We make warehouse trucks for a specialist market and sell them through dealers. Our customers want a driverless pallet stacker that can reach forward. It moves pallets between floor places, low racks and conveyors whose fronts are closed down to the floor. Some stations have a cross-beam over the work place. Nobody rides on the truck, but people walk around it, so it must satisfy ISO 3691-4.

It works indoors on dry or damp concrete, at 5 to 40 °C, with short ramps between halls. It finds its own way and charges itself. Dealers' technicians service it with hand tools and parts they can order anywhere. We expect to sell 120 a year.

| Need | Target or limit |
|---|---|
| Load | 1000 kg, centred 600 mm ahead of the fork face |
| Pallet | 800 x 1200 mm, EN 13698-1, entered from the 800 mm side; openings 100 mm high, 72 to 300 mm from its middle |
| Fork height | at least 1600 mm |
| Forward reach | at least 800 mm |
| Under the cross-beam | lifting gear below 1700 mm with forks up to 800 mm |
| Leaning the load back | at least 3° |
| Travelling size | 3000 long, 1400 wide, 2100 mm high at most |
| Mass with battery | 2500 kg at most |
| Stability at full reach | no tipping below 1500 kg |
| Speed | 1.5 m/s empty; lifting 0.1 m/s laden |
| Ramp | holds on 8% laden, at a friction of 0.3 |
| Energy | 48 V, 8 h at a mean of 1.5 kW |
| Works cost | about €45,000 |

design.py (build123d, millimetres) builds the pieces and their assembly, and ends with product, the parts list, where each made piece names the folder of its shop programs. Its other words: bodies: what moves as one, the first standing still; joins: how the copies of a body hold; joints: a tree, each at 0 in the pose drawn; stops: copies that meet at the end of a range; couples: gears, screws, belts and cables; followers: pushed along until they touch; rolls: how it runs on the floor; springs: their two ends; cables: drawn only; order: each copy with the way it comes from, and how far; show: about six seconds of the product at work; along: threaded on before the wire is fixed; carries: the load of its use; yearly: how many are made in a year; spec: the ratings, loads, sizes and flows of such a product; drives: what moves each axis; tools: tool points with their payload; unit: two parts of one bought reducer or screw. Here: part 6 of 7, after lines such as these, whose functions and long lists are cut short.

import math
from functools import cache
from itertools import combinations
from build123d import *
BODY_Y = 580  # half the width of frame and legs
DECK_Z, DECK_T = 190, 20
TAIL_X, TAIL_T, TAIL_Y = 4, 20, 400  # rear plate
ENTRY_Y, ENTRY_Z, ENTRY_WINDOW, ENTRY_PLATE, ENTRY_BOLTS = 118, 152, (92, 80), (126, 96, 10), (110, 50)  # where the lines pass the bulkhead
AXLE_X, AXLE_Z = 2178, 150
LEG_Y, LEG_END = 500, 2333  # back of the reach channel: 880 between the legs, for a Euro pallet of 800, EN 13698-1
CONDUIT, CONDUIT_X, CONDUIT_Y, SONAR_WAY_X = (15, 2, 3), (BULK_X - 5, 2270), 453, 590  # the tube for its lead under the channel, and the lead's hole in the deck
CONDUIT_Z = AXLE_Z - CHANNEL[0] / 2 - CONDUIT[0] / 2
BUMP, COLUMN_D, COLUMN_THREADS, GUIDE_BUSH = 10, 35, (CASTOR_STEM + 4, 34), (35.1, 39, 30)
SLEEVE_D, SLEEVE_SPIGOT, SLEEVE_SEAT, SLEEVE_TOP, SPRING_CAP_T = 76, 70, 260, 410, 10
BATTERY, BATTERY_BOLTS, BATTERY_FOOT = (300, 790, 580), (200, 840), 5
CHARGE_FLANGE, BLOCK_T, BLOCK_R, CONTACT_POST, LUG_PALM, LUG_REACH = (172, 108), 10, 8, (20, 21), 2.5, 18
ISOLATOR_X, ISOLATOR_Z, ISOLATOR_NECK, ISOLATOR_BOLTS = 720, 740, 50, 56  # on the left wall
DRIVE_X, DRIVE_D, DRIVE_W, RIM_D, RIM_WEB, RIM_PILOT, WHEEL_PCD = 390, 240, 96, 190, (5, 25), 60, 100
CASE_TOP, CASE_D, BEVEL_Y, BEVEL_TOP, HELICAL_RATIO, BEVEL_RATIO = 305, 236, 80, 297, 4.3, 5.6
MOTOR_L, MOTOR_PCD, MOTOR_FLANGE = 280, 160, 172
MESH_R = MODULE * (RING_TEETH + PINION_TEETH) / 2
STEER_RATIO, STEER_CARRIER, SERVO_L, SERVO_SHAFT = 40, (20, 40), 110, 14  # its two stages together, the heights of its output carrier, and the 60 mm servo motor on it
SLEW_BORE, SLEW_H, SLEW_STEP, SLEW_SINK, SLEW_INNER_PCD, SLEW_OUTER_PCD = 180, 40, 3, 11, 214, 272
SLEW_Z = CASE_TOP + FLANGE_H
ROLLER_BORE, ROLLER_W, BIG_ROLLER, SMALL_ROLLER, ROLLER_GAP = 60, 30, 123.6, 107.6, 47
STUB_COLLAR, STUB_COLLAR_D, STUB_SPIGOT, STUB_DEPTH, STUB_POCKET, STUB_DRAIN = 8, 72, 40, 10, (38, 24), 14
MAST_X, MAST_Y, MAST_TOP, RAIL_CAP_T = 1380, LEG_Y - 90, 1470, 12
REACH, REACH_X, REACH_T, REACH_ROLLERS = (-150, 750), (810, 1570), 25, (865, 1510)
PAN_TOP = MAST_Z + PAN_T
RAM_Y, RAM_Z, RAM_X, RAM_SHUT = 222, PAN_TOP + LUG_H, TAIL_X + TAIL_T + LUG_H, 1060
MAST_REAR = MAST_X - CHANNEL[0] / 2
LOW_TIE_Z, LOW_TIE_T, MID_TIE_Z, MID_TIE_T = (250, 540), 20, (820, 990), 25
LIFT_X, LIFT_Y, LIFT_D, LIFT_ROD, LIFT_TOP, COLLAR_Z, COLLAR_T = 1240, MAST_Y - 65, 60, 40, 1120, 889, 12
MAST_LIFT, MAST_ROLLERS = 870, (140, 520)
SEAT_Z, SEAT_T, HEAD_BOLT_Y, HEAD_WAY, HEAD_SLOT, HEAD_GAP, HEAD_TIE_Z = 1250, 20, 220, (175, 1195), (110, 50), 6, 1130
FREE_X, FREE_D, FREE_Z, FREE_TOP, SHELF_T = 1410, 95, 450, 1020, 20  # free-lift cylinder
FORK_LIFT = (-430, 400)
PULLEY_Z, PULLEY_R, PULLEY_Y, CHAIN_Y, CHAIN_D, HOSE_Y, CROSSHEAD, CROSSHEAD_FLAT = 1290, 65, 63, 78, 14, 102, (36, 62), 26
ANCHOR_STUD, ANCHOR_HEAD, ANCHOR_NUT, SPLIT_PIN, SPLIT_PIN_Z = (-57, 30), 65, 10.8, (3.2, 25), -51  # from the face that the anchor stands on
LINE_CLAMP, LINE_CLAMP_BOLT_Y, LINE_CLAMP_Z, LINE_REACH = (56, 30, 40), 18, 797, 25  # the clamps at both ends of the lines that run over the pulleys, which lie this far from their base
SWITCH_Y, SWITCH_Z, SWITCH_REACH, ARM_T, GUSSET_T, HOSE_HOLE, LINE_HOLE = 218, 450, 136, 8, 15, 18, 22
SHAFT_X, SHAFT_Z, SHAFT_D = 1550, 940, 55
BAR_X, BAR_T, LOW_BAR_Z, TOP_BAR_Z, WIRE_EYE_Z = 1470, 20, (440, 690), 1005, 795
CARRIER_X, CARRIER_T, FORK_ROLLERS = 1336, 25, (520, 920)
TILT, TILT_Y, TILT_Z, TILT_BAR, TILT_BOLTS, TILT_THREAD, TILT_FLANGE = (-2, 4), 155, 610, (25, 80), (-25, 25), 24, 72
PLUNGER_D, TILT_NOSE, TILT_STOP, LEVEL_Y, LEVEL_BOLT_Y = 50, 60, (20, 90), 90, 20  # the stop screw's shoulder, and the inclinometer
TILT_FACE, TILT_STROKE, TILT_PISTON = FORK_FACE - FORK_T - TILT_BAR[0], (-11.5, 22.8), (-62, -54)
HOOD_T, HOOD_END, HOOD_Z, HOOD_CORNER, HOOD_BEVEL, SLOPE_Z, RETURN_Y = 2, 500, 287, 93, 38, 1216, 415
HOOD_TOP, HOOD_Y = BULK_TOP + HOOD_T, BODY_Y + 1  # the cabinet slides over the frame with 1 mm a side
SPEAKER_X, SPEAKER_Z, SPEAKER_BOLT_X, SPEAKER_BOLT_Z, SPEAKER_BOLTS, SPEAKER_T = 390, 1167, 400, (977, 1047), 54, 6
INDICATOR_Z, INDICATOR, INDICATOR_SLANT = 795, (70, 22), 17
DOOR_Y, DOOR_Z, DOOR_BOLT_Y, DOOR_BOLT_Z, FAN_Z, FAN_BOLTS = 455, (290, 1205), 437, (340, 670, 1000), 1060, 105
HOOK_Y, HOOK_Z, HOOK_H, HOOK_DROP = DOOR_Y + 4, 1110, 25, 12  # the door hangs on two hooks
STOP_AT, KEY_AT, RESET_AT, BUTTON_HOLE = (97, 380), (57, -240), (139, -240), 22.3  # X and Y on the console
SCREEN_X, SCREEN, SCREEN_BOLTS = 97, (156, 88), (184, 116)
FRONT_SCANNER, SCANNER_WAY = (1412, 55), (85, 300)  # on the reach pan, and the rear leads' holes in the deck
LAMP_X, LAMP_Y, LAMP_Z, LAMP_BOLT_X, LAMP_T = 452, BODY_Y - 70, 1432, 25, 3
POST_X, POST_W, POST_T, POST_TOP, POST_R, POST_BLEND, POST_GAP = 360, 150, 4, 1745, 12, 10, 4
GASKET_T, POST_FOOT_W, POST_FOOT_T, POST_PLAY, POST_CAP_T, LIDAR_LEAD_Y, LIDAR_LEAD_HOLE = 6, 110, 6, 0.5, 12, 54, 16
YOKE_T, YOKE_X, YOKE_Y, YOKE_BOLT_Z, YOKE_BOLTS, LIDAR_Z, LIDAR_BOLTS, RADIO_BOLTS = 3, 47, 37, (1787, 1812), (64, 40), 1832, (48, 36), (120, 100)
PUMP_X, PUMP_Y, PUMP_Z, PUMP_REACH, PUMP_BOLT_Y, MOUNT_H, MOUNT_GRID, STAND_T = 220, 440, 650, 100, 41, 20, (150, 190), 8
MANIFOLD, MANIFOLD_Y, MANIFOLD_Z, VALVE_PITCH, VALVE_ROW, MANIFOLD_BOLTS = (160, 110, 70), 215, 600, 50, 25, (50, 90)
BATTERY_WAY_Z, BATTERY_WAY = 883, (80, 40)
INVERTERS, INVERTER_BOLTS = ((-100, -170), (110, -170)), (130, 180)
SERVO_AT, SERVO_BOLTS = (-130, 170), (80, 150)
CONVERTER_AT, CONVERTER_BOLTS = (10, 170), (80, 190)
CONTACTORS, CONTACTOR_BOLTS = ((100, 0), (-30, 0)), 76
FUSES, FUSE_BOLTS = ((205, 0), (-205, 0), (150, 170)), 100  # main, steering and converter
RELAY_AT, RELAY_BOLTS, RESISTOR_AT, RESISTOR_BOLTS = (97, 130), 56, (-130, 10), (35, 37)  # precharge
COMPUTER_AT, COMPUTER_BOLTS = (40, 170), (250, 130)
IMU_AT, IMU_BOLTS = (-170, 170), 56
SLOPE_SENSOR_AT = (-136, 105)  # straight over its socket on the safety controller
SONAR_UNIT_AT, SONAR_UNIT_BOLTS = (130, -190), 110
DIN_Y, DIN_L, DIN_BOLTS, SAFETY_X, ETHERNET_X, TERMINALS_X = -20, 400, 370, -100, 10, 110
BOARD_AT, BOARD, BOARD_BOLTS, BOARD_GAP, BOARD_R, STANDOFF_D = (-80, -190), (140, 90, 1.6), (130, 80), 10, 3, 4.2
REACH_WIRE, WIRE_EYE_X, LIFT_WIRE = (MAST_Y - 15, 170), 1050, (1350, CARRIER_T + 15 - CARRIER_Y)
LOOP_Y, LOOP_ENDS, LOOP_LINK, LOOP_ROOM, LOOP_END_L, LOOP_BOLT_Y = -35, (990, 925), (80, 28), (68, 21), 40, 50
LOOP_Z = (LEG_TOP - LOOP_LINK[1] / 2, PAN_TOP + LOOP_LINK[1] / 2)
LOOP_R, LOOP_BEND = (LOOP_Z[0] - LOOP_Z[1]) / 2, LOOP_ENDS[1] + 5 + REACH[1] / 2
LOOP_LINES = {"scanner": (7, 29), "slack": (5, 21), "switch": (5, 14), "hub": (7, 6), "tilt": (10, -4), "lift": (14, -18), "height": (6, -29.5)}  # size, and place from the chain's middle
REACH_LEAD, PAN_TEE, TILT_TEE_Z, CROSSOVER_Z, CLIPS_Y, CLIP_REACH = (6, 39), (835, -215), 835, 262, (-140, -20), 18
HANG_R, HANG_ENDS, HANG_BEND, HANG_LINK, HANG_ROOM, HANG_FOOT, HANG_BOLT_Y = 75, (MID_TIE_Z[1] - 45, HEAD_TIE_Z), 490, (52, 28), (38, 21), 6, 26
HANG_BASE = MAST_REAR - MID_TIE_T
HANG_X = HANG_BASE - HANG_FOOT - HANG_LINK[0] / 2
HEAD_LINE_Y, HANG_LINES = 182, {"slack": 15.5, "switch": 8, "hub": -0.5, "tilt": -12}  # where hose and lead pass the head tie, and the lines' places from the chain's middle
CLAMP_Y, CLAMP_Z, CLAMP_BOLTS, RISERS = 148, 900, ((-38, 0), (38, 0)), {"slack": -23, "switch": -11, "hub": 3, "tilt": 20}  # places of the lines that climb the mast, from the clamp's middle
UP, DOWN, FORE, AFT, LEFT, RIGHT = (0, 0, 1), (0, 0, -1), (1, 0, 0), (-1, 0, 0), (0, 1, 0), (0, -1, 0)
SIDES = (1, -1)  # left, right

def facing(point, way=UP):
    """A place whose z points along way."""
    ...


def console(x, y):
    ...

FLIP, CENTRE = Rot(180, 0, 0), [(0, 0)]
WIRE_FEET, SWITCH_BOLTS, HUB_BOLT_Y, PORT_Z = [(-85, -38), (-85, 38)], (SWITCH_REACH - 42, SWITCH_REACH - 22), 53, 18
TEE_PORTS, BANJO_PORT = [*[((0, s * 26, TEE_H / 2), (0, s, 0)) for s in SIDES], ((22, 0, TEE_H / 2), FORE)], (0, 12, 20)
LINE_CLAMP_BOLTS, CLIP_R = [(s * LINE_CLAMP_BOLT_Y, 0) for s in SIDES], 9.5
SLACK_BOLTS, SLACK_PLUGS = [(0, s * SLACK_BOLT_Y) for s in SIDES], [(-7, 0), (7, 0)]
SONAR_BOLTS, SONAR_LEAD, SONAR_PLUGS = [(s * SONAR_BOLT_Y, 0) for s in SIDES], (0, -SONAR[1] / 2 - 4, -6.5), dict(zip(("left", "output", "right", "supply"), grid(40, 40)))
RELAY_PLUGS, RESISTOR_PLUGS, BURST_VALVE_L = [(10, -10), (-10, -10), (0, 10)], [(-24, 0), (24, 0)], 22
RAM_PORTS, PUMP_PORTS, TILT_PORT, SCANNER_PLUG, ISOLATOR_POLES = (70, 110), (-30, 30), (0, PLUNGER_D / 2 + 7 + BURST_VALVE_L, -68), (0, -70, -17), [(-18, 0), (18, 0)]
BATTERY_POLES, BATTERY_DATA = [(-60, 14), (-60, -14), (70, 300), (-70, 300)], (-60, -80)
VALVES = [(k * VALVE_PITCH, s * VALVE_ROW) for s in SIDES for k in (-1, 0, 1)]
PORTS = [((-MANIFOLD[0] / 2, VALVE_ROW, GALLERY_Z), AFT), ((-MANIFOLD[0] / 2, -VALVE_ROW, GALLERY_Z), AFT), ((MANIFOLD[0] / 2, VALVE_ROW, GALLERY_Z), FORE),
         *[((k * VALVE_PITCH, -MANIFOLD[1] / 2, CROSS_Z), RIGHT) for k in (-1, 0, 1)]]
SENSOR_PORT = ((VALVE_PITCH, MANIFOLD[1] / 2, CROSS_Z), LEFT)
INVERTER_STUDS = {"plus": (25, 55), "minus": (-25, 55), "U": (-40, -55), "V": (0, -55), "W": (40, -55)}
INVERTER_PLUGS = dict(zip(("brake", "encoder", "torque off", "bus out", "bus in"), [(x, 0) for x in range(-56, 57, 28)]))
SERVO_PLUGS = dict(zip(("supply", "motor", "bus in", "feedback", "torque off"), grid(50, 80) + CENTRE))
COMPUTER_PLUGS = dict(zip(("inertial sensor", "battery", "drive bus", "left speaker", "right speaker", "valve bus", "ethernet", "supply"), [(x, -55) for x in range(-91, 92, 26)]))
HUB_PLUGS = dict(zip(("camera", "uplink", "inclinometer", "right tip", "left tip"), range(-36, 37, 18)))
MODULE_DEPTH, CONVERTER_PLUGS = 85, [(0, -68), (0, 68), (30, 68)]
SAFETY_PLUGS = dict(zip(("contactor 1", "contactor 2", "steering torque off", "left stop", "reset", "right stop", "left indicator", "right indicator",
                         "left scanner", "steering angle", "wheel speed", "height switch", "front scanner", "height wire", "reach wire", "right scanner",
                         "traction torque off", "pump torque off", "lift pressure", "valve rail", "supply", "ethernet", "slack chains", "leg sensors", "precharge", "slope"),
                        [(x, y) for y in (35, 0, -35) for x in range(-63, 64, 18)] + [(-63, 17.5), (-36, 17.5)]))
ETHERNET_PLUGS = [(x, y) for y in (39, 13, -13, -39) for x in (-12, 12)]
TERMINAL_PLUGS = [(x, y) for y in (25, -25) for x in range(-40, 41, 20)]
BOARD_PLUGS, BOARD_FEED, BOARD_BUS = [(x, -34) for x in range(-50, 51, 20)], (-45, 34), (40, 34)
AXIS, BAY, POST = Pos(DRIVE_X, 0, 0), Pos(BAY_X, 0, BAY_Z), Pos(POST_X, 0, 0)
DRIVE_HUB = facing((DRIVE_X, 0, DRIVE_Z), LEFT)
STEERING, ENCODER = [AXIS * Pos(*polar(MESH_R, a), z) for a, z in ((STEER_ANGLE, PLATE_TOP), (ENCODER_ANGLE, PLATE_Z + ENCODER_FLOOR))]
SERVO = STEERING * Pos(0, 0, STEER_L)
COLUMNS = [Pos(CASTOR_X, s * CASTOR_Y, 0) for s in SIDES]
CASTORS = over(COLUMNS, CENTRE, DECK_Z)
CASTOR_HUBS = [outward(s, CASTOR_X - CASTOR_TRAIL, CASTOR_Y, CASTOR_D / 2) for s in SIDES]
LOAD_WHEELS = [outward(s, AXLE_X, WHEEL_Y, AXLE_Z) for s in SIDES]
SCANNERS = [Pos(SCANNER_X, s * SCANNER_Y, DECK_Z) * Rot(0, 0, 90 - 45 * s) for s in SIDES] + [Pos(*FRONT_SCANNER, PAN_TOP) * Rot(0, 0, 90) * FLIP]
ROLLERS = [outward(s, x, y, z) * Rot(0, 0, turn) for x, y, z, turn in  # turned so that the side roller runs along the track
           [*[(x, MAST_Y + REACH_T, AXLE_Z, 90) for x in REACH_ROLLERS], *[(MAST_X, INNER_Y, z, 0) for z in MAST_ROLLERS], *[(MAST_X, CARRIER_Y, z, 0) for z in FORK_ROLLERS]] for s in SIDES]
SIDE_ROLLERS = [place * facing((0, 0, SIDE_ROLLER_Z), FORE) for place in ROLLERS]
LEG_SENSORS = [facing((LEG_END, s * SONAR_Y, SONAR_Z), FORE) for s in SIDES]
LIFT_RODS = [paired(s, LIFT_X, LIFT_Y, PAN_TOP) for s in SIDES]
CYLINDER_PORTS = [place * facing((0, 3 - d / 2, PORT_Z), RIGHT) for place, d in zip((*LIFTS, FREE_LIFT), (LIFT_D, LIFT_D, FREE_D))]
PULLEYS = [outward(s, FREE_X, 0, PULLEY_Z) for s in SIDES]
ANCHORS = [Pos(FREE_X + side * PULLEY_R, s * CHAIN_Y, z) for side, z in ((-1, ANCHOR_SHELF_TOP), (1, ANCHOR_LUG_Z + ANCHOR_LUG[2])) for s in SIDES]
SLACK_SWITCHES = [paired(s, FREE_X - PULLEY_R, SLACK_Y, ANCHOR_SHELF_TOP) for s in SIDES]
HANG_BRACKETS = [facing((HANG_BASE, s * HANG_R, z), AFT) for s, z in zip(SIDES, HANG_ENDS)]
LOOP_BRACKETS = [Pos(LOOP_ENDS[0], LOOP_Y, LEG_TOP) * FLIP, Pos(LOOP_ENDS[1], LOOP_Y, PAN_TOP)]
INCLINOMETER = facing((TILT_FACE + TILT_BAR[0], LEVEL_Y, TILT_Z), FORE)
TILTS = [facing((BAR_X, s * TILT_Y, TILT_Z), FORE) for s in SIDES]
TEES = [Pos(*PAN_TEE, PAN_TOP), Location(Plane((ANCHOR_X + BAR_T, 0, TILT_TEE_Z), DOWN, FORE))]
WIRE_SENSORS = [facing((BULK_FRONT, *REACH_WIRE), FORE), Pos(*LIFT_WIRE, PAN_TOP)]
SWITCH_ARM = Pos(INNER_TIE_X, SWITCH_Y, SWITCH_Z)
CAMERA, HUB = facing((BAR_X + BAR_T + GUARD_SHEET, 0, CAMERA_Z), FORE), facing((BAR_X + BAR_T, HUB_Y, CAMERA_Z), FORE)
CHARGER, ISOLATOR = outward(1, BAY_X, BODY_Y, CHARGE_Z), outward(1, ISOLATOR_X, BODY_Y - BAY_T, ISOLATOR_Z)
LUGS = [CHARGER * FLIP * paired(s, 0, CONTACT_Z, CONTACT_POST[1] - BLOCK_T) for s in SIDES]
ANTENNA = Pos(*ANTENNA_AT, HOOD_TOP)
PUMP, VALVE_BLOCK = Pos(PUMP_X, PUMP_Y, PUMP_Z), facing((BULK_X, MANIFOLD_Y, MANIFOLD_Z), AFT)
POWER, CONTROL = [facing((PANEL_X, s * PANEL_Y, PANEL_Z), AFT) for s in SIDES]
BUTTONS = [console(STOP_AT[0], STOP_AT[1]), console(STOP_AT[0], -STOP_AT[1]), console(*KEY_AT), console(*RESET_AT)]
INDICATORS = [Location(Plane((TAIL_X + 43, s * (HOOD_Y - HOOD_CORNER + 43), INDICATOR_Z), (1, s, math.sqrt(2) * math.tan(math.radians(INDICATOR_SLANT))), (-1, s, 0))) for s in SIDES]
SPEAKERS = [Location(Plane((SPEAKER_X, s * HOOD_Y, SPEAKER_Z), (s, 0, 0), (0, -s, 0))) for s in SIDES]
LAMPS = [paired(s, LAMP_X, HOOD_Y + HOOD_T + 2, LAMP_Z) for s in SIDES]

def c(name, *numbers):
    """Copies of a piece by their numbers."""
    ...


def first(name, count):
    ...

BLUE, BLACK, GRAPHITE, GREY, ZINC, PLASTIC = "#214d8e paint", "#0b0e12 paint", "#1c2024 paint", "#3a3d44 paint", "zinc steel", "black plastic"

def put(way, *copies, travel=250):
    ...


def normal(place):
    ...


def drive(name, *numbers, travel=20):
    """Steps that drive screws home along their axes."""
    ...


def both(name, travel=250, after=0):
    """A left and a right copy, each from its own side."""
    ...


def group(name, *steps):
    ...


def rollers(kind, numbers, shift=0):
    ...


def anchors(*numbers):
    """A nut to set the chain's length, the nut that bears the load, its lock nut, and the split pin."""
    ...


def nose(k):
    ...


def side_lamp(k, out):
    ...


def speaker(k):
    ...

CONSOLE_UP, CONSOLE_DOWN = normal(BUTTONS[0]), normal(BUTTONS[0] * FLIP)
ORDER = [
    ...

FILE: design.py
    *group("inner mast", put(None, "Inner tie-1"), both("Inner rail"), put(AFT, "Inner tie-2"), put(FORE, first("Mast rib", 2)), put(FORE, "Cylinder shelf-1"), put(FORE, "Anchor shelf-1"),
           put(AFT, "Head tie-1"), put(AFT, "Head seat-1"), put(AFT, first("Gusset", 2)), put(FORE, "Switch arm-1", first("Carriage stop", 2)), both("Roller stub", 60, 4), both("Roller stub", 60, 6), rollers("Big", range(5, 9)),
           put(UP, "Free barrel-1", "Free rod-1", travel=1050), drive("Barrel screw", 3), put(normal(CYLINDER_PORTS[2]), "Hose banjo-1", travel=40), anchors(1, 2), put(UP, "Proximity switch-1"), drive("Switch screw"),
           put(UP, first("Slack switch", 2), travel=100), drive("Slack switch screw"), put(FORE, "Lead clamp-1", "Tilt hose clamp-1"), drive("Line clamp screw", 1, 2, 3, 4),
           put(UP, first("Shelf grommet", 2), travel=40), put(FORE, first("Head grommet", 2), travel=40), put(AFT, first("Chain standoff", 2), travel=30), put(AFT, "Mast chain moving end-1"), drive("Mast chain screw", 3, 4),
           put(DOWN, "@fork carriage", travel=1100), [{"put": ["Stop screw-1"], "path": [[0, -105, 0], [50, 0, 0], [0, 0, 70], [1500, 0, 0]]}], put(UP, "@crosshead"), drive("Crosshead screw"), put(UP, "Pulley keeper-1"), drive("Keeper screw")),
    *group("mast", put(None, "Reach pan-1"), both("Reach side"), put(UP, c("Clevis lug", 3, 4)), both("Roller stub", 60), both("Roller stub", 60, 2), put(UP, "@outer mast"),
           rollers("Big", range(1, 5)), put(FORE, "Wire sensor-2", travel=350), drive("Sensor screw", 3, 4), put(RIGHT, "Wire eye-1", travel=40), put(UP, "Lift tee-1"), drive("Tee screw", 1, 2),
           put(UP, "Energy chain moving end-1"), drive("Energy chain screw", 3, 4), put(FORE, "Safety scanner-3"), drive("Scanner screw", 5, 6), put(AFT, "Hose clamp-1"), drive("Clamp screw"),
           put(AFT, first("Hose clip", 2)), drive("Clip screw"), put(AFT, first("Trough spacer", 2), travel=20), put(AFT, "Chain trough-1"), drive("Trough screw"), put(AFT, "Mast chain fixed end-1"), drive("Mast chain screw", 1, 2),
           *[put(UP, c("Lift barrel", k), c("Lift rod", k), travel=1400) for k in (1, 2)], drive("Barrel screw", 1, 2),
           [{"put": c("Hose fitting", 7, 8), "path": [[-80, 0, 0], [0, 0, 1400]]}], put(UP, "@inner mast", travel=1450), drive("Rod screw"),
           put(UP, first("Rail cap", 2)), drive("Rail cap screw"), put(UP, "Head cover-1", travel=400), drive("Head screw")),
    *put(FORE, "@mast", travel=1600), *put(RIGHT, "Clevis pin-2", travel=90), *put(LEFT, "Pin circlip-2", travel=15), *nose(1), *nose(2), *put(FORE, "@nose 1"), *put(FORE, "@nose 2"), *drive("Nose screw"),
    *put(FORE, "@forks"), *put(RIGHT, "Fork shaft-1", travel=750), *put(FORE, first("Shaft screw", 2), travel=60), *put(FORE, "Tilt stop-1", travel=130),

    *group("valves", put(None, "Manifold-1"), put(AFT, first("Cartridge valve", 6), travel=60), put(LEFT, c("Hose fitting", 1, 2), travel=30), put(RIGHT, "Hose fitting-3", travel=30), put(DOWN, c("Hose fitting", 4, 5, 6), travel=30),
           put(UP, "Pressure sensor-1", travel=30)),
    *put(AFT, "@valves", travel=700), *drive("Manifold screw"),
    *put(AFT, first("Panel standoff", 8), travel=40),
    *group("power panel", put(None, "Power panel-1"), put(AFT, first("Inverter", 2), "Servo drive-1", "Converter-1", first("Contactor", 2), "Main fuse-1", first("Branch fuse", 2), "Precharge relay-1", "Precharge resistor-1"),
           drive("Inverter screw"), drive("Power screw"), drive("Resistor screw")),
    *group("control panel", put(None, "Control panel-1"), put(FORE, first("Board standoff", 4), travel=30), put(AFT, "Computer-1", "Inertial sensor-1", "Slope sensor-1", "Leg sensor unit-1", "DIN rail-1", "Valve board-1"),
           *[put(RIGHT, name, travel=400) for name in ("Safety controller-1", "Ethernet switch-1", "Fuse terminals-1")], drive("Control screw"), drive("Rail screw"), drive("Board screw")),
    *put(AFT, "@power panel", travel=700), *put(AFT, "@control panel", travel=700), *drive("Panel screw"),
    *put(UP, first("Rubber mount", 4), travel=40), *group("pump", put(None, "Pump-1", "Pump tank-1", "Pump motor-1"), drive("Power unit screw", travel=260), put(FORE, "Pump stand-1"), drive("Pump screw")), *put(UP, "@pump"), *drive("Stand screw"),
    *group("contacts", put(None, "Contact block-1"), put(LEFT, first("Charging contact", 2)), put(RIGHT, first("Contact washer", 4), travel=20), drive("Contact screw"),
           *[put(RIGHT, first(name, 2), travel=40) for name in ("Contact post", "Cable lug", "Lug washer")], drive("Lug screw")), *put(LEFT, "@contacts"), *drive("Block screw"),
    *put(RIGHT, "Isolator-1", travel=60), *drive("Isolator screw"), *put(UP, "Battery-1", travel=750), *drive("Battery screw"),
    *group("lid", put(None, "Bay lid-1"), put(DOWN, c("Handle", 1, 2), travel=40), drive("Handle screw", 1, 2, 3, 4)), *put(UP, "@lid"), *drive("Lid screw"),

    *group("lower band", put(None, "Lower band-1"), put(AFT, c("Scanner guard", 1, 2))), *group("upper band", put(None, "Upper band-1"), put(AFT, c("Scanner guard", 3, 4))),
    *put(AFT, "@lower band", travel=700), *put(AFT, "@upper band", travel=700), *drive("Bumper screw"), *drive("Skirt screw"),
    *[step for k in (1, 2) for step in put(tuple(SCANNERS[k - 1].y_axis.direction), c("Safety scanner", k), travel=120)], *drive("Scanner screw", 1, 2, 3, 4),
    *speaker(1), *speaker(2),
    *group("cabinet", put(None, "Left side-1"), put(UP, "Console-1"), put(RIGHT, "Right side-1"), put(FORE, first("Clinch nut", 6), travel=20),
           put(RIGHT, "@speaker 1"), put(LEFT, "@speaker 2"), drive("Speaker plate screw"), *[put(normal(place * FLIP), c("Indicator", k), travel=40) for k, place in enumerate(INDICATORS, 1)],
           put(CONSOLE_UP, first("Stop button", 2), "Key switch-1", "Reset button-1", travel=70), put(CONSOLE_DOWN, first("Button nut", 4), travel=70), put(CONSOLE_DOWN, "Touch panel-1"), drive("Screen screw"),
           put(UP, "Antenna-1", travel=50), put(DOWN, "Button nut-5", travel=40)),
    *put(AFT, "@cabinet", travel=600), *put(FORE, first("Cabinet shim", 4), travel=70), *drive("Cabinet screw"),
    *side_lamp(1, LEFT), *side_lamp(2, RIGHT), *put(UP, "@lamp 1"), *put(UP, "@lamp 2"), *drive("Bracket screw"), *put(UP, first("Lamp grommet", 2), travel=70),
    *group("lidar", put(None, "Upper yoke-1"), put(UP, "Lidar-1", "Lidar dome-1"), drive("Lidar screw")),

    *group("post", put(None, "Post half-1"), put(RIGHT, "Post half-2"), put(UP, "Post cap-1"), put(DOWN, "Radio-1", travel=400), drive("Radio screw"), put(UP, "Lower yoke-1"), drive("Yoke screw"), put(UP, "Post grommet-1", travel=100), both("Window plug", 20),
           put(UP, "@lidar"), drive("Yoke pivot screw"), put(RIGHT, c("Lock nut", 5, 6), travel=15), put(LEFT, c("Lock nut", 7, 8), travel=15)),
    *put(UP, "Post foot-1"), *drive("Post foot screw"), *put(UP, "Post gasket-1"), *put(UP, "@post"), *drive("Post screw"),
    *group("door", put(None, "Door-1"), put(FORE, "Fan-1"), drive("Fan screw"), put(FORE, c("Handle", 3, 4), travel=40), drive("Handle screw", 5, 6, 7, 8)),
    {"put": ["@door"], "path": [[0, 0, HOOK_DROP + 2], [-250, 0, 0]]}, *drive("Door screw"),
]


# Bodies and joints

def members(name):
    """The copies that a group of the order holds."""
    steps = next(step["steps"] for step in ORDER if step.get("group") == name)
    return [copy for step in steps for item in step["put"] for copy in (members(item[1:]) if item[0] == "@" else [item])]


ROLLER_COPIES = first("Big roller", 8) + first("Small roller", 4)
ROLLER_BODIES = 4 * ["reach carriage"] + 4 * ["inner mast"] + 4 * ["fork carriage"]
BODIES = {
    "frame": ["Bulkhead-1"],
    **{f"load wheel {k}": c("Load wheel", k) + c("Load tyre", k) + c("Wheel bearing outer", 2 * k - 1, 2 * k) for k in (1, 2)},
    **{f"castor slide {k}": c("Castor head", k) + c("Guide column", k) + c("Spring cap", k) + c("Spring screw", k) for k in (1, 2)},
    **{f"castor {k}": c("Castor swivel", k) for k in (1, 2)},
    **{f"castor wheel {k}": c("Castor hub", k) + c("Castor tyre", 2 * k - 1, 2 * k) for k in (1, 2)},
    **{f"roller {k}": [name] for k, name in enumerate(ROLLER_COPIES, 1)},
    **{f"side roller {k}": c("Side roller", k) for k in range(1, len(ROLLERS) + 1)},
    **{f"pulley {k}": c("Chain pulley", k) + c("Pulley bearing outer", k) for k in (1, 2)},
    "drive wheel": ["Reducer output-1", "Drive rim-1", "Drive tyre-1", *first("Wheel screw", 6)],
    "bevel shaft": ["Reducer shaft-1"],
    "traction rotor": ["Traction rotor-1", "Reducer pinion-1"],
    "drive unit": ["Reducer case-1", "Drive flange-1", "Slewing outer ring-1", "Traction motor-1", "Traction stator-1", "Traction brake-1", "Traction encoder-1",
                   *first("Flange screw", 8), *first("Ring screw", 8), *first("Motor screw", 4)],
    "steering pinion": ["Steering shaft-1", "Steering key-1", "Steering pinion-1", "Pinion washer-1", "Pinion screw-1"],
    "steering rotor": ["Steering rotor-1"],
    "encoder pinion": ["Encoder shaft-1", "Encoder pinion-1", "Encoder pin-1"],
    **{f"tilt ram {k}": c("Tilt plunger", k) for k in (1, 2)},
}
for body, aside, more in (("forks", "forks", []), ("fork carriage", "fork carriage", ["Stop screw-1", "Fork shaft-1", *first("Shaft screw", 2), "Tilt stop-1"]),
                          ("free ram", "crosshead", ["Free rod-1", "Crosshead screw-1", "Pulley keeper-1", *first("Keeper screw", 2)]),
                          ("inner mast", "inner mast", [*first("Lift rod", 2), *first("Rod screw", 2), "Head cover-1", *first("Head screw", 4)]),
                          ("reach carriage", "mast", ["Reach rod-1", "Clevis pin-2", "Pin circlip-2"])):
    BODIES[body] = [copy for copy in members(aside) + more if not any(copy in taken for taken in BODIES.values())]


def joint(name, kind, parent, child, place, axis, **more):
    return {"name": name, "type": kind, "on": parent, "moves": child, "at": list(place.position), "axis": list(axis), **more}


# The forks rest on the tilt plungers and can ride 2 degrees further up, to the tilt stop; the tilt's range is what the plungers give
JOINTS = [
    joint("steering", "hinge", "frame", "drive unit", AXIS * Pos(0, 0, SLEW_Z + SLEW_H / 2), UP, range=[-95, 95]),
    joint("traction", "hinge", "drive unit", "drive wheel", DRIVE_HUB, LEFT),
    joint("bevel shaft", "hinge", "drive unit", "bevel shaft", Pos(DRIVE_X, BEVEL_Y, 230), UP),
    joint("traction rotor", "hinge", "drive unit", "traction rotor", AXIS * Pos(0, 0, CASE_TOP), UP),
    joint("steering pinion", "hinge", "frame", "steering pinion", STEERING, UP),
    joint("steering rotor", "hinge", "frame", "steering rotor", SERVO, UP),
    joint("encoder pinion", "hinge", "frame", "encoder pinion", ENCODER, UP),
    joint("reach", "slide", "frame", "reach carriage", Pos(MAST_X, 0, AXLE_Z), FORE, range=list(REACH)),
    joint("mast lift", "slide", "reach carriage", "inner mast", Pos(MAST_X, 0, MAST_ROLLERS[1]), UP, range=[0, MAST_LIFT]),
    joint("fork lift", "slide", "inner mast", "fork carriage", Pos(MAST_X, 0, FORK_ROLLERS[1]), UP, range=list(FORK_LIFT)),
    joint("free ram", "slide", "inner mast", "free ram", Pos(FREE_X, 0, FREE_TOP), UP, range=[v / 2 for v in FORK_LIFT]),
    joint("tilt", "hinge", "fork carriage", "forks", Pos(SHAFT_X, 0, SHAFT_Z), RIGHT, range=list(TILT)),
    *[joint(f"tilt ram {k}", "slide", "fork carriage", f"tilt ram {k}", TILTS[k - 1], FORE, range=list(TILT_STROKE)) for k in (1, 2)],
    *[joint(f"load wheel {k}", "hinge", "frame", f"load wheel {k}", LOAD_WHEELS[k - 1], LEFT) for k in (1, 2)],
    *[joint(f"castor slide {k}", "slide", "frame", f"castor slide {k}", COLUMNS[k - 1] * Pos(0, 0, SLEEVE_SEAT), UP, range=[0, BUMP]) for k in (1, 2)],
    *[joint(f"castor {k}", "hinge", f"castor slide {k}", f"castor {k}", CASTORS[k - 1] * Pos(0, 0, -20), UP) for k in (1, 2)],
    *[joint(f"castor wheel {k}", "hinge", f"castor {k}", f"castor wheel {k}", CASTOR_HUBS[k - 1], LEFT) for k in (1, 2)],
    *[joint(f"pulley {k}", "hinge", "free ram", f"pulley {k}", PULLEYS[k - 1] * Pos(0, 0, CHAIN_Y), LEFT) for k in (1, 2)],
    *[joint(f"roller {k}", "hinge", body, f"roller {k}", place * Pos(0, 0, STUB_COLLAR + ROLLER_W / 2), LEFT) for k, (body, place) in enumerate(zip(ROLLER_BODIES, ROLLERS), 1)],
    *[joint(f"side roller {k}", "hinge", body, f"side roller {k}", place, normal(place)) for k, (body, place) in enumerate(zip(ROLLER_BODIES, SIDE_ROLLERS), 1)],
]


def joined(kind, copy, *others):
    return [[copy, other, kind] for part in others for other in ([part] if isinstance(part, str) else part)]


def weld(copy, *others):
    """MAG fillet welds."""
    return joined("weld", copy, *others)


JOINS = [
    *weld("Bulkhead-1", "Deck-1", "Bulkhead cap-1", "Bay floor-1", "Bay wall-1", first("Bulkhead side", 2), first("Reach channel", 2), first("Leg shell", 2)),
    *weld("Deck-1", "Rear plate-1", first("Bulkhead side", 2), first("Drive pier", 2), first("Guide sleeve", 2)), *weld("Bulkhead cap-1", first("Bulkhead side", 2)), *weld("Rear plate-1", c("Clevis lug", 1, 2)),
    *weld("Bay floor-1", "Bay wall-1", first("Leg shell", 2)), *weld("Bay wall-1", first("Lid ledge", 2)),
    *weld("Reach pan-1", first("Reach side", 2), c("Clevis lug", 3, 4)),
    *weld("Lower tie-1", first("Mast eye", 2), first("Outer rail", 2)), *weld("Middle tie-1", first("Outer rail", 2), first("Cylinder collar", 2)),
    *weld("Inner tie-1", first("Inner rail", 2), "Cylinder shelf-1", "Switch arm-1", "Carriage stop-1"), *weld("Inner tie-2", first("Inner rail", 2), "Anchor shelf-1"),
    *[j for rib in first("Mast rib", 2) for j in weld(rib, first("Inner tie", 2), "Cylinder shelf-1", "Anchor shelf-1")],  # beside the barrel's foot, under the shelf and on the outer face only
    *weld("Head tie-1", first("Inner rail", 2), "Head seat-1", "Carriage stop-2", first("Gusset", 2)), *weld("Head seat-1", first("Gusset", 2)),
    *[j for bar in ("Lower bar-1", "Anchor bar-1", "Top bar-1") for j in weld(bar, first("Roller plate", 2), first("Carriage cheek", 2))],
    *weld("Anchor bar-1", first("Anchor lug", 2)), *weld("Height flag-1", "Lower bar-1", "Top bar-1"),
    *weld("Lower band-1", c("Scanner guard", 1, 2)), *weld("Upper band-1", c("Scanner guard", 3, 4)),
    *weld("Console-1", "Left side-1", "Right side-1"), *weld("Post half-1", "Post half-2"), *weld("Post cap-1", first("Post half", 2)),
    *[j for k in (1, 2) for j in (
        *weld(f"Leg shell-{k}", c("Reach channel", k), c("Wheel plate", k)), *weld(f"Leg web-{k}", c("Reach channel", k), c("Leg shell", k), c("Wheel plate", k)),
        *weld(f"Outer rail-{k}", c("Mast eye", k), c("Reach side", k)), *weld(f"Fork-{k}", c("Fork eye", k)), *weld(f"Reach channel-{k}", c("Lead conduit", k)), *weld(f"Carriage cheek-{k}", c("Shaft collar", k)),
        *weld(f"Reach side-{k}", c("Roller stub", k, k + 2)), *weld(f"Inner rail-{k}", c("Roller stub", k + 4, k + 6)), *weld(f"Roller plate-{k}", c("Roller stub", k + 8, k + 10)),
        *joined("press", f"Load tyre-{k}", c("Load wheel", k)), *joined("press", f"Load wheel-{k}", c("Wheel bearing outer", 2 * k - 1, 2 * k)),
        *joined("press", f"Chain pulley-{k}", c("Pulley bearing outer", k)), *joined("press", f"Guide sleeve-{k}", c("Guide bush", 2 * k - 1, 2 * k)),
        *joined("press", f"Fork eye-{k}", c("Fork bush", 2 * k - 1, 2 * k)), *joined("press", f"Lead conduit-{k}", c("Conduit bush", 2 * k - 1, 2 * k)),
        *joined("snap", f"Pin circlip-{k}", c("Clevis pin", k)), *joined("snap", f"Pulley circlip-{k}", "Crosshead-1"))],
    *joined("press", "Drive tyre-1", "Drive rim-1"), *joined("press", "Control panel-1", first("Board standoff", 4)),
    *joined("press", "Left side-1", c("Clinch nut", 1, 2, 3)), *joined("press", "Right side-1", c("Clinch nut", 4, 5, 6)),
    *joined("glue", "Left side-1", "Indicator-1"), *joined("glue", "Right side-1", "Indicator-2"),
    *joined("press", "Encoder pin-1", "Encoder pinion-1", "Encoder shaft-1"),
    *[[f"Side pin-{k}", f"Thrust cap-{k}", "press"] for k in range(1, len(ROLLERS) + 1)],
    *joined("clamp", "DIN rail-1", "Safety controller-1", "Ethernet switch-1", "Fuse terminals-1"),
]

# Cables, hoses and chains

def to(**coordinates):
    """The next corner of a line, by the coordinates that change; r is its radius."""
    return coordinates


def plug(place, x, y, z, way=UP):
    """A terminal of a placed piece: its point, and the way in which a line leaves it."""
    socket = place * facing((x, y, z), way)
    return socket.position, socket.z_axis.direction


def line(d, finish, body, start, *steps, radius=None, straight=0):
    """A line from one terminal to another with rounded corners. A step is the next corner, or the body that carries the rest; straight: how far its end is stiff."""
    *steps, end = steps
    radius, here = radius or 3.4 * d, start[0]
    corners = [(body, here, 0)]
    for step in steps:
        if isinstance(step, str):
            body = step
        else:
            here = Vector(step.get("x", here.X), step.get("y", here.Y), step.get("z", here.Z))
            corners.append((body, here, step.get("r", radius)))
    approach = end[0] + end[1] * max(radius + straight, (here - end[0]).dot(end[1]))
    corners += [(body, approach, radius)] * ((approach - here).length > 1) + [(body, end[0], 0)]
    through = [(corners[0][0], *start)]
    for (_, before, _), (carrier, corner, r), (_, after, _) in zip(corners, corners[1:], corners[2:]):
        a, b = (corner - before).normalized(), (after - corner).normalized()
        if (half := math.radians(a.get_angle(b)) / 2) > 0.01:
            crown = corner + (b - a).normalized() * r * (1 / math.cos(half) - 1)
            through += [(carrier, corner - a * r * math.tan(half), a), (carrier, crown, (a + b).normalized()), (carrier, corner + b * r * math.tan(half), b)]
    through.append((body, end[0], -end[1]))
    through = [p for p, q in zip(through, through[1:]) if (q[1] - p[1]).length > 1] + through[-1:]
    return {"d": d, "finish": finish, "through": [[carrier, [round(v, 2) for v in point], [round(v, 4) for v in way]] for carrier, point, way in through]}


def lead(d, start, *steps, body="frame", finish="black rubber", radius=None):
    return line(d, finish, body, start, *steps, radius=radius)


def hose(d, start, *steps, body="frame"):
    return line(d, "black rubber", body, start, *steps, radius=HOSE_BENDS[d], straight=FERRULE)


def patch(d, start, x, end, finish="#6f7378 plastic"):
    """Between two devices on the panels, in a plane of its own: up or down, then across."""
    square = min(abs(end[0].Y - start[0].Y), abs(end[0].Z - start[0].Z)) > 7 * d
    return line(d, finish, "frame", start, to(x=x), *[to(z=end[0].Z)] * square, end)


def sockets_of(place, plugs, z):
    return {name: plug(place, x, y, z) for name, (x, y) in plugs.items()}


ROUND_THE_LOOP = ["reach carriage", to(x=LOOP_BEND + LOOP_R, r=LOOP_R), to(z=LOOP_Z[1], r=LOOP_R)]
ROUND_THE_HANG = [to(z=HANG_BEND - HANG_R, r=HANG_R), to(y=-HANG_R, r=HANG_R), "inner mast"]
HOSE_BENDS, FERRULE = {10: 35, 12: 45, 14: 50}, 33  # tightest fixed bend of each hose, and how far its swivel nut and ferrule reach beyond the nipple


def to_mast(name, z):
    """Over to its place at the height z, down through the deck, out under the battery and through the energy chain."""
    y = LOOP_LINES[name][1]
    return [to(y=ENTRY_Y + y, z=z), to(z=ENTRY_Z), to(x=720 + y / 3), to(x=900 + y / 3, y=LOOP_Y + y, z=LOOP_Z[0]), *ROUND_THE_LOOP]


def turn_back(name, radius, y):
    """Behind the chain's moving end, a line turns forward again on the pan."""
    return [to(x=LOOP_ENDS[1] - LOOP_END_L - 1 - radius, r=radius), to(y=y, r=radius)]


def up_the_mast(name, radius, high, y):
    """Along the pan, up through the clamp, over at the height high into the mast's energy chain, and out of its moving end to the head tie's slot at y."""
    return [*turn_back(name, radius, CLAMP_Y + RISERS[name]), to(x=1170), to(x=HANG_BASE - 13, z=230), to(z=high), to(x=HANG_X + HANG_LINES[name], y=HANG_R), *ROUND_THE_HANG, to(z=HEAD_WAY[1] + 10), to(y=y)]


OVER_PULLEY = ["free ram", to(z=PULLEY_Z + PULLEY_R, r=PULLEY_R), to(x=FREE_X + PULLEY_R, r=PULLEY_R), "fork carriage"]


def to_carriage(s):
    """Down behind the pulley, up through its clamp and the anchor shelf, over the pulley, and down through the clamp on the carriage."""
    turn = (HEAD_LINE_Y - HOSE_Y) / 2
    return [to(x=FREE_X - PULLEY_R), to(z=LINE_CLAMP_Z - 20 - turn, r=turn), to(y=s * HOSE_Y, r=turn), *OVER_PULLEY]


def to_nose(k):
    """Down through the deck, along the conduit, and from below into a leg's sensor."""
    s = SIDES[k]
    return [to(x=SONAR_WAY_X, y=s * CONDUIT_Y, z=600), to(z=CONDUIT_Z), to(x=CONDUIT_X[1] + 20), to(x=LEG_END + SONAR_LEAD[2], y=s * (LEG_Y - 20), z=47), plug(LEG_SENSORS[k], *SONAR_LEAD, RIGHT)]


RED, ORANGE, GREEN = "#b3261e rubber", "#d9731a rubber", "#2f7d4f plastic"
battery = [plug(BAY, x, y, BATTERY[2] + 16) for x, y in BATTERY_POLES]
fuse, steering_fuse, converter_fuse = [[plug(POWER * Pos(place), 0, s * 30, 45) for s in SIDES] for place in FUSES]
contactor = [[plug(POWER * Pos(place), x, y, 87) for x, y in ((17, -10), (-17, -10), (0, 16))] for place in CONTACTORS]
isolator = [plug(ISOLATOR, x, y, -61, DOWN) for x, y in ISOLATOR_POLES]
pump_inverter, traction_inverter = [sockets_of(POWER * Pos(place), INVERTER_STUDS | INVERTER_PLUGS, 72) for place in INVERTERS]
servo = sockets_of(POWER * Pos(SERVO_AT), SERVO_PLUGS, 57)
converter = [plug(POWER * Pos(CONVERTER_AT), x, y, 52) for x, y in CONVERTER_PLUGS]
computer = sockets_of(CONTROL * Pos(COMPUTER_AT), COMPUTER_PLUGS, 67)
safety = sockets_of(CONTROL * Pos(SAFETY_X, DIN_Y), SAFETY_PLUGS, MODULE_DEPTH + 12)
ethernet, terminal = [[plug(CONTROL * Pos(u, DIN_Y), x, y, MODULE_DEPTH + 12) for x, y in plugs] for u, plugs in ((ETHERNET_X, ETHERNET_PLUGS), (TERMINALS_X, TERMINAL_PLUGS))]
board = [plug(CONTROL * Pos(BOARD_AT), x, y, BOARD_GAP + BOARD[2] + 9) for x, y in (*BOARD_PLUGS, BOARD_FEED, BOARD_BUS)]
button = [plug(place, 0, 0, -50, DOWN) for place in BUTTONS]
scanner = [plug(place * Pos(SCANNER_PLUG), 0, -12, 0, RIGHT) for place in SCANNERS]
hub = {name: plug(HUB, x, 29, 12, LEFT) for name, x in HUB_PLUGS.items()}
port = [plug(VALVE_BLOCK * facing(*place), 0, 0, 18) for place in PORTS]
tee = [[plug(place * facing(*nipple), 0, 0, 18) for nipple in TEE_PORTS] for place in TEES]
cylinder = [plug(place, 0, 0, 18) for place in CYLINDER_PORTS[:2]] + [plug(CYLINDER_PORTS[2] * Pos(BANJO_PORT), 0, 18, 0, LEFT)]
relay = [plug(POWER * Pos(RELAY_AT), x, y, 57) for x, y in RELAY_PLUGS]
resistor = [plug(POWER * Pos(RESISTOR_AT), x, y, 36) for x, y in RESISTOR_PLUGS]
sonar = sockets_of(CONTROL * Pos(SONAR_UNIT_AT), SONAR_PLUGS, 48)
slack = [[plug(place, x, y, 70) for x, y in SLACK_PLUGS] for place in SLACK_SWITCHES]
MOTOR, HANDS = AXIS * Pos(0, 0, CASE_TOP), (("left", 1), ("right", -1))

# Oil
#   The pump runs at the speed that a move asks for. Each work port has one valve from the pressure gallery and one to the tank; shut, they hold the load.
#   Overload: the safety controller weighs by the lift pressure and stops the pump at 1100 kg. The relief valve, at 75 bar, lets no more than 1660 kg rise; the truck tips at 2200.
#   Reach: the rod side is always on the pressure gallery; the piston side is fed to go out, and drained to come in.
#   Every cylinder that bears the load has a burst valve in its port. Those of the tilt have restrictors too, so that the forks sink no faster than 3 degrees a second.
#   Without power, the override of the lift's lower valve lets the load down; it faces the door, between pump and drive.
# Rails
#   Battery: 51.2 V, 280 Ah, charged through the two side contacts and the BMS's relay; isolator on the left wall, main fuse 150 A; 25 mm2 cores.
#   Drive rail: 51.2 V, 150 A, behind two contactors in series. It feeds both inverters and, through a 30 A fuse and 4 mm2, the servo drive.
#   Precharge: from the converter's fuse, a relay and 4.7 ohms bridge both contactors with 11 A at most. The safety controller closes the relay, closes the contactors when the drives,
#   whose logic runs on their links, report 95% of the battery's voltage (0.3 s for 20 mF; 100 A are left to flow), and opens the relay again.
#   Control rail: 24 V, 20 A, through the fused terminals, from the converter, which has a 30 A fuse ahead of the contactors. The key switches it on.
#   PoE rail: 54 V, 2 A, made from the control rail by the Ethernet switch. Lidar, radio, touch panel and the carriage's hub take 35 W of it through their Ethernet leads.
#   Valve rail: 24 V, 5 A, a safe output of the safety controller, to the valve board.
# Loads and inputs
#   Traction motor (115 A peak, 3 x 16 mm2), its brake and its encoder: traction inverter. Pump motor (sensorless, 110 A peak, 3 x 16 mm2): pump inverter.
#   Steering motor (25 A peak, 4 x 2.5 mm2) and its feedback: servo drive. Six valve coils (0.75 A each): valve board.
#   Set points come from the computer on two CANopen lines: one through traction inverter and pump inverter to the servo drive, one to the valve board.
#   Stop buttons, reset, three scanners, the leg sensors' unit, steering encoder, the traction encoder's second output, both draw wires, slope sensor, height switch, slack-chain switches (in series) and
#   lift pressure: inputs of the safety controller, which passes them to the computer by Ethernet, gives all but the leg sensors' unit their 24 V and drives the indicators.
#   A broken field drops the valve rail and the torque-off input of each drive, so that the brake falls in; a stop button or a fault drops both contactor coils too. A slack chain ends lowering.
#   It sizes the scanners' fields to speed and steering, and stops the reach when a side field is broken. The leg sensors watch the floor ahead of the noses, which the legs hide from the front scanner.
#   It holds 0.3 m/s whenever the truck goes forks first, and whenever the height switch doesn't see its flag: high forks, a dead switch and a broken lead all read alike.
#   With the mast out it keeps the traction's torque off, so that the brake holds; on a slope it drops the valve rail if the mast starts out.
#   Inertial sensor, speakers and the battery's BMS: computer. Lidar, radio, touch panel and hub: Ethernet switch. Camera, the forks' inclinometer and tip sensors: hub, which gives them 24 V.
#   Fan, side lamps and the leg sensors' unit: fused terminals.
CABLES = [
    # Two leaf chains LH0844 of 44 kN, the side bands of both energy chains, and the wires of the two sensors; the chains are drawn round, without their links
    *[line(CHAIN_D, "blackened steel", "inner mast", plug(ANCHORS[k], 0, 0, ANCHOR_HEAD), *OVER_PULLEY, plug(ANCHORS[k + 2], 0, 0, ANCHOR_HEAD)) for k in (0, 1)],
    *[line((LOOP_LINK[0] - LOOP_ROOM[0]) / 2, PLASTIC, "frame", plug(LOOP_BRACKETS[0], 0, -y, LOOP_LINK[1] / 2, FORE), *ROUND_THE_LOOP, plug(LOOP_BRACKETS[1], 0, y, LOOP_LINK[1] / 2, FORE))
      for y in [s * (LOOP_LINK[0] + LOOP_ROOM[0]) / 4 for s in SIDES]],
    *[line((HANG_LINK[0] - HANG_ROOM[0]) / 2, PLASTIC, "reach carriage", plug(HANG_BRACKETS[0], 0, 0, z, RIGHT), *ROUND_THE_HANG, to(z=HANG_ENDS[1] - 30), plug(HANG_BRACKETS[1], 0, 0, z, RIGHT))
      for z in [HANG_BASE - HANG_X + s * (HANG_LINK[0] + HANG_ROOM[0]) / 4 for s in SIDES]],
    line(1, "steel", "frame", plug(WIRE_SENSORS[0], 0, 0, 80), "reach carriage", plug(Pos(WIRE_EYE_X, *REACH_WIRE), -7, 0, 0, AFT)),
    line(1, "steel", "reach carriage", plug(WIRE_SENSORS[1], 0, 0, 80), "fork carriage", plug(Pos(LIFT_WIRE[0], LIFT_WIRE[1], WIRE_EYE_Z), 0, 0, -7, DOWN)),

    # Thermoplastic mast hoses to SAE 100R18, 210 bar: DN8 (14 across, least radius 50), DN6 (12, 45) and DN5 (10, 30). Those that move roll at 60 or more, the DN5 at twice its least radius
    # Pressure, tank, the reach cylinder's rod side and piston side, lift, both mast cylinders, free lift, tilt and both tilt cylinders
    hose(14, port[0], to(y=397), to(x=500), to(x=380, y=245, z=PUMP_Z), to(x=PUMP_X + PUMP_PORTS[0]), plug(PUMP, PUMP_PORTS[0], -83, 0, RIGHT)),
    hose(14, port[1], to(y=397), to(x=500), to(x=380, y=273), to(x=PUMP_X + PUMP_PORTS[1], z=PUMP_Z), plug(PUMP, PUMP_PORTS[1], -83, 0, RIGHT)),
    hose(12, port[2], to(y=39), to(x=522), to(z=480), to(y=310), to(z=305), to(x=300), plug(Pos(RAM_X, RAM_Y, RAM_Z), RAM_PORTS[1], 0, 60)),
    hose(14, port[3], to(z=280), to(x=470, y=280), to(x=230), plug(Pos(RAM_X, RAM_Y, RAM_Z), RAM_PORTS[0], 0, 60)),
    hose(14, port[5], to(z=470), *to_mast("lift", 330), to(x=PAN_TEE[0]), tee[0][0]),
    hose(14, tee[0][2], to(x=1130), to(x=MAST_REAR - LOW_TIE_T - CLIP_R, z=CROSSOVER_Z), to(y=40), to(x=1110, y=LIFT_Y, z=210), to(z=PAN_TOP + PORT_Z), cylinder[0], body="reach carriage"),
    hose(14, tee[0][1], to(y=-LIFT_Y), to(x=1090, z=PAN_TOP + PORT_Z), cylinder[1], body="reach carriage"),
    hose(14, plug(LIFT_RODS[0], 0, -35, HEAD_WAY[1] - PAN_TOP, RIGHT), to(y=210), to(x=FREE_X - PULLEY_R), to(z=720), to(y=120, z=650), to(x=FREE_X, y=cylinder[2][0].Y, z=585), cylinder[2], body="inner mast"),
    hose(10, port[4], to(z=450), *to_mast("tilt", 280), *up_the_mast("tilt", 60, 1068, -HEAD_LINE_Y), *to_carriage(-1), to(z=715), tee[1][2]),
    *[hose(10, tee[1][k], to(y=s * TILT_Y), to(z=755), plug(TILTS[k] * Pos(TILT_PORT), 0, 18, 0, LEFT), body="fork carriage") for k, s in enumerate(SIDES)],

    # Battery, charging and drive rail
    lead(11, battery[0], to(z=885), to(y=100), to(x=ISOLATOR_X + 18, y=300), to(y=425), isolator[1], finish=RED),
    lead(11, isolator[0], to(y=425), to(z=885), to(y=14), to(x=490), fuse[1], finish=RED),
    lead(11, battery[1], to(z=885), to(x=490), to(y=130, z=865), traction_inverter["minus"]),
    *[lead(11, battery[2 + k], to(z=883), to(y=425), plug(LUGS[k], LUG_REACH, 0, 22), finish=finish) for k, finish in enumerate((RED, "black rubber"))],
    patch(11, fuse[0], 484, contactor[0][0], RED),
    patch(11, contactor[0][1], 484, contactor[1][0], RED),
    patch(11, contactor[1][1], 484, pump_inverter["plus"], RED),
    patch(11, pump_inverter["plus"], 465, traction_inverter["plus"], RED),
    lead(11, traction_inverter["minus"], to(x=490), to(x=440, y=310, z=950), pump_inverter["minus"]),
    patch(5, pump_inverter["plus"], 510, steering_fuse[1], RED),
    patch(5, steering_fuse[0], 520, servo["supply"], RED),
    patch(5, pump_inverter["minus"], 500, servo["supply"], "black rubber"),
    patch(5, fuse[0], 535, converter_fuse[0], RED),
    patch(5, converter_fuse[1], 530, converter[0], RED),
    patch(5, traction_inverter["minus"], 490, converter[0], "black rubber"),
    patch(5, converter_fuse[1], 515, relay[0], RED),
    patch(5, relay[1], 484, resistor[0], RED),
    patch(5, resistor[1], 498, contactor[1][1], RED),

    # Motors; the traction motor's lines hang in loops for the steering
    *[lead(9, traction_inverter[phase], to(x=400 + 12 * k), to(y=22 * (k - 1)), "drive unit", to(x=482, z=660), plug(MOTOR, 92, 22 * (k - 1), 264), finish=ORANGE) for k, phase in enumerate("UVW")],
    *[lead(9, pump_inverter[phase], to(x=400 - 12 * k), to(y=PUMP_Y + 22 * (1 - k), z=990), plug(PUMP, 20, 22 * (1 - k), 294), finish=ORANGE) for k, phase in enumerate("UVW")],
    lead(5, traction_inverter["brake"], to(x=342), to(y=0), "drive unit", plug(MOTOR, -48, 0, MOTOR_L + 62)),
    lead(6, traction_inverter["encoder"], to(x=378), to(y=0), "drive unit", plug(MOTOR, -12, 0, MOTOR_L + 92)),
    lead(6, safety["wheel speed"], to(x=402), to(z=740), to(y=0), "drive unit", plug(MOTOR, 12, 0, MOTOR_L + 92)),
    lead(8, servo["motor"], to(x=DRIVE_X - MESH_R - 12), to(y=0), plug(SERVO, -12, 0, SERVO_L + 42), finish=ORANGE),
    lead(6, servo["feedback"], to(x=DRIVE_X - MESH_R + 12), to(y=0), plug(SERVO, 12, 0, SERVO_L + 42)),
    lead(6, safety["steering angle"], to(x=ENCODER.position.X), to(z=760), to(y=ENCODER.position.Y), plug(ENCODER, 0, 0, 62)),

    # Control rail, buses and safe outputs
    patch(8, converter[1], 435, terminal[0]),
    patch(6, terminal[4], 490, computer["supply"]),
    lead(6, terminal[5], to(x=470), to(z=920), safety["supply"]),
    patch(6, terminal[6], 465, ethernet[7]),
    patch(6, computer["ethernet"], 482, ethernet[1]),
    patch(6, ethernet[6], 490, safety["ethernet"]),
    patch(5, computer["inertial sensor"], 520, plug(CONTROL * Pos(IMU_AT), 0, 0, 36)),
    patch(6, computer["valve bus"], 494, board[7]),
    lead(6, computer["drive bus"], to(x=472), to(y=-60), to(z=traction_inverter["bus in"][0].Z), traction_inverter["bus in"]),
    lead(6, traction_inverter["bus out"], to(x=516), to(z=892), to(y=pump_inverter["bus in"][0].Y), to(z=pump_inverter["bus in"][0].Z), pump_inverter["bus in"]),
    patch(6, pump_inverter["bus out"], 450, servo["bus in"]),
    patch(6, safety["valve rail"], 490, board[6]),
    patch(6, safety["traction torque off"], 462, traction_inverter["torque off"]),
    lead(6, safety["pump torque off"], to(x=436), to(z=822), to(y=300), pump_inverter["torque off"]),
    patch(6, safety["steering torque off"], 420, servo["torque off"]),
    patch(5, safety["contactor 1"], 455, contactor[0][2]),
    patch(5, safety["contactor 2"], 445, contactor[1][2]),
    patch(5, safety["precharge"], 410, relay[2]),
    patch(5, terminal[8], 480, sonar["supply"]),
    patch(5, safety["leg sensors"], 494, sonar["output"]),
    patch(5, safety["slope"], 494, plug(CONTROL * Pos(SLOPE_SENSOR_AT), 0, 0, 36)),
    lead(5, safety["lift pressure"], to(x=470), to(z=730), to(y=MANIFOLD_Y - VALVE_PITCH), plug(VALVE_BLOCK * facing(*SENSOR_PORT), 0, 0, 52)),
    lead(5, computer["battery"], to(x=518), to(z=1100), to(y=-30), to(z=BATTERY_WAY_Z), to(x=700), to(y=BATTERY_DATA[1]), plug(BAY, *BATTERY_DATA, BATTERY[2] + 12)),
    *[lead(5, board[k], to(x=560 - 6 * k), to(z=700 - 6 * k), to(y=80), to(x=478 - 8 * (k // 3), y=MANIFOLD_Y - x), plug(VALVE_BLOCK, x, y, MANIFOLD[2] + 66)) for k, (x, y) in enumerate(VALVES)],

    # Console, post, lamps and rear scanners
    lead(5, safety["left stop"], to(x=300), to(y=STOP_AT[1]), button[0]),
    lead(5, safety["right stop"], to(x=300), to(y=-STOP_AT[1]), button[1]),
    lead(5, converter[2], to(x=250), to(y=KEY_AT[1], z=1170), button[2]),
    lead(5, safety["reset"], to(x=320), to(z=1120), button[3]),
    lead(6, ethernet[0], to(x=450), to(z=1244), to(y=-100), to(x=165), plug(console(SCREEN_X, 0), 0, 0, -HOOD_T - 42, DOWN), finish=GREEN),

    lead(6, ethernet[2], to(x=POST_X), to(z=1300), to(y=0), to(z=1500), to(y=LIDAR_LEAD_Y, z=1600), to(z=POST_TOP + 15), to(y=LIDAR_LEAD_Y + 8, z=POST_TOP + 55), to(z=LIDAR_Z + 17), plug(POST, 0, 40, LIDAR_Z + 17, LEFT)),
    lead(6, ethernet[3], to(x=POST_X - 10), to(z=1300), to(y=0), to(z=1500), to(x=POST_X - 35, z=1560), plug(POST, -35, 0, POST_TOP - POST_CAP_T - 105, DOWN), finish=GREEN),
    lead(5, plug(ANTENNA, 0, 0, -26, DOWN), to(z=1340), to(x=POST_X + 10, y=0), to(z=1500), to(x=POST_X + 35, z=1560), plug(POST, 35, 0, POST_TOP - POST_CAP_T - 105, DOWN)),
    *[lead(5, computer[f"{hand} speaker"], to(x=SPEAKER_X + 15 * k), to(x=SPEAKER_X, y=s * (BODY_Y - 90), z=SPEAKER_Z), plug(SPEAKERS[k], 0, 0, SPEAKER_T + 32)) for k, (hand, s) in enumerate(HANDS)],
    *[lead(5, terminal[2 + k], to(x=LAMP_X), to(z=1330), to(y=s * LAMP_Y), plug(LAMPS[k], 0, -10, 0, RIGHT)) for k, s in enumerate(SIDES)],
    *[lead(5, safety[f"{hand} indicator"], to(x=370), to(x=120, z=1070), to(y=s * (HOOD_Y - 123), z=INDICATOR_Z), plug(INDICATORS[k], 0, 0, -16, DOWN)) for k, (hand, s) in enumerate(HANDS)],
    *[lead(7, safety[f"{hand} scanner"], to(x=150), to(z=720), to(x=SCANNER_WAY[0], y=s * SCANNER_WAY[1]), to(z=DECK_Z + SCANNER_PLUG[2]), scanner[k]) for k, (hand, s) in enumerate(HANDS)],
    lead(5, terminal[9], to(x=90), plug(facing((TAIL_X - HOOD_T, 0, FAN_Z), FORE), -50, -50, 25)),

    # To the legs' noses, through deck and conduits
    lead(4, sonar["left"], to(x=540), to(z=700), to(x=615), to(y=CONDUIT_Y), *to_nose(0)),
    lead(4, sonar["right"], to(x=540), to(z=700), *to_nose(1)),

    # To the mast and the fork carriage, all made for energy chains. The hub's lead is a PoE cable for 7.5 diameters of radius where it moves, and 5 where it lies still
    lead(6, safety["reach wire"], to(x=426), to(z=765), to(y=-42), to(x=624), to(z=400), to(y=ENTRY_Y + REACH_LEAD[1]), to(z=ENTRY_Z), to(x=780), to(z=196), to(y=265), plug(WIRE_SENSORS[0], -70, 0, 92)),
    lead(6, safety["height wire"], to(x=480), to(z=780), to(y=-50), to(x=606), to(z=420), *to_mast("height", 420), *turn_back("height", 21, -110), to(x=1095), to(x=1200, y=LIFT_WIRE[1], z=215), plug(WIRE_SENSORS[1], -70, 0, 92)),
    lead(7, safety["front scanner"], to(x=444), to(z=800), to(y=10), to(x=606), to(z=520), *to_mast("scanner", 520), *turn_back("scanner", 24, FRONT_SCANNER[1]), to(x=1200), to(x=1280, z=PAN_TOP - SCANNER_PLUG[2]), scanner[2]),
    lead(5, safety["slack chains"], to(x=490), to(z=820), to(y=-5), to(x=606), to(z=495), *to_mast("slack", 495), *up_the_mast("slack", 33, 1015, 140),
         to(x=1327), to(z=1030), to(y=65), slack[0][0]),
    lead(5, slack[0][1], to(z=1005), slack[1][0], body="inner mast"),
    lead(5, safety["height switch"], to(x=455), to(z=835), to(y=-18), to(x=606), to(z=470), *to_mast("switch", 470), *up_the_mast("switch", 41, 1028, 160),
         to(x=1367), to(z=1100), to(y=SWITCH_Y, z=1000), plug(SWITCH_ARM, SWITCH_REACH - 62, 0, 8, AFT)),
    lead(7, ethernet[4], to(x=462), to(z=750), to(y=-33), to(x=606), to(z=445), *to_mast("hub", 445), *up_the_mast("hub", 49, 1050, HEAD_LINE_Y), *to_carriage(1), to(z=755), to(x=1502, z=705), hub["uplink"], radius=35),
    lead(6, plug(CAMERA, 0, 32, 24, LEFT), to(z=548), hub["camera"], body="fork carriage"),
    # The inclinometer's lead hangs in a loop, which pays out as the forks tilt or ride up to their stop
    lead(5, plug(INCLINOMETER, 0, -30, 12, RIGHT), "fork carriage", to(z=500), to(y=LEVEL_Y + 40), to(z=545), hub["inclinometer"], body="forks"),
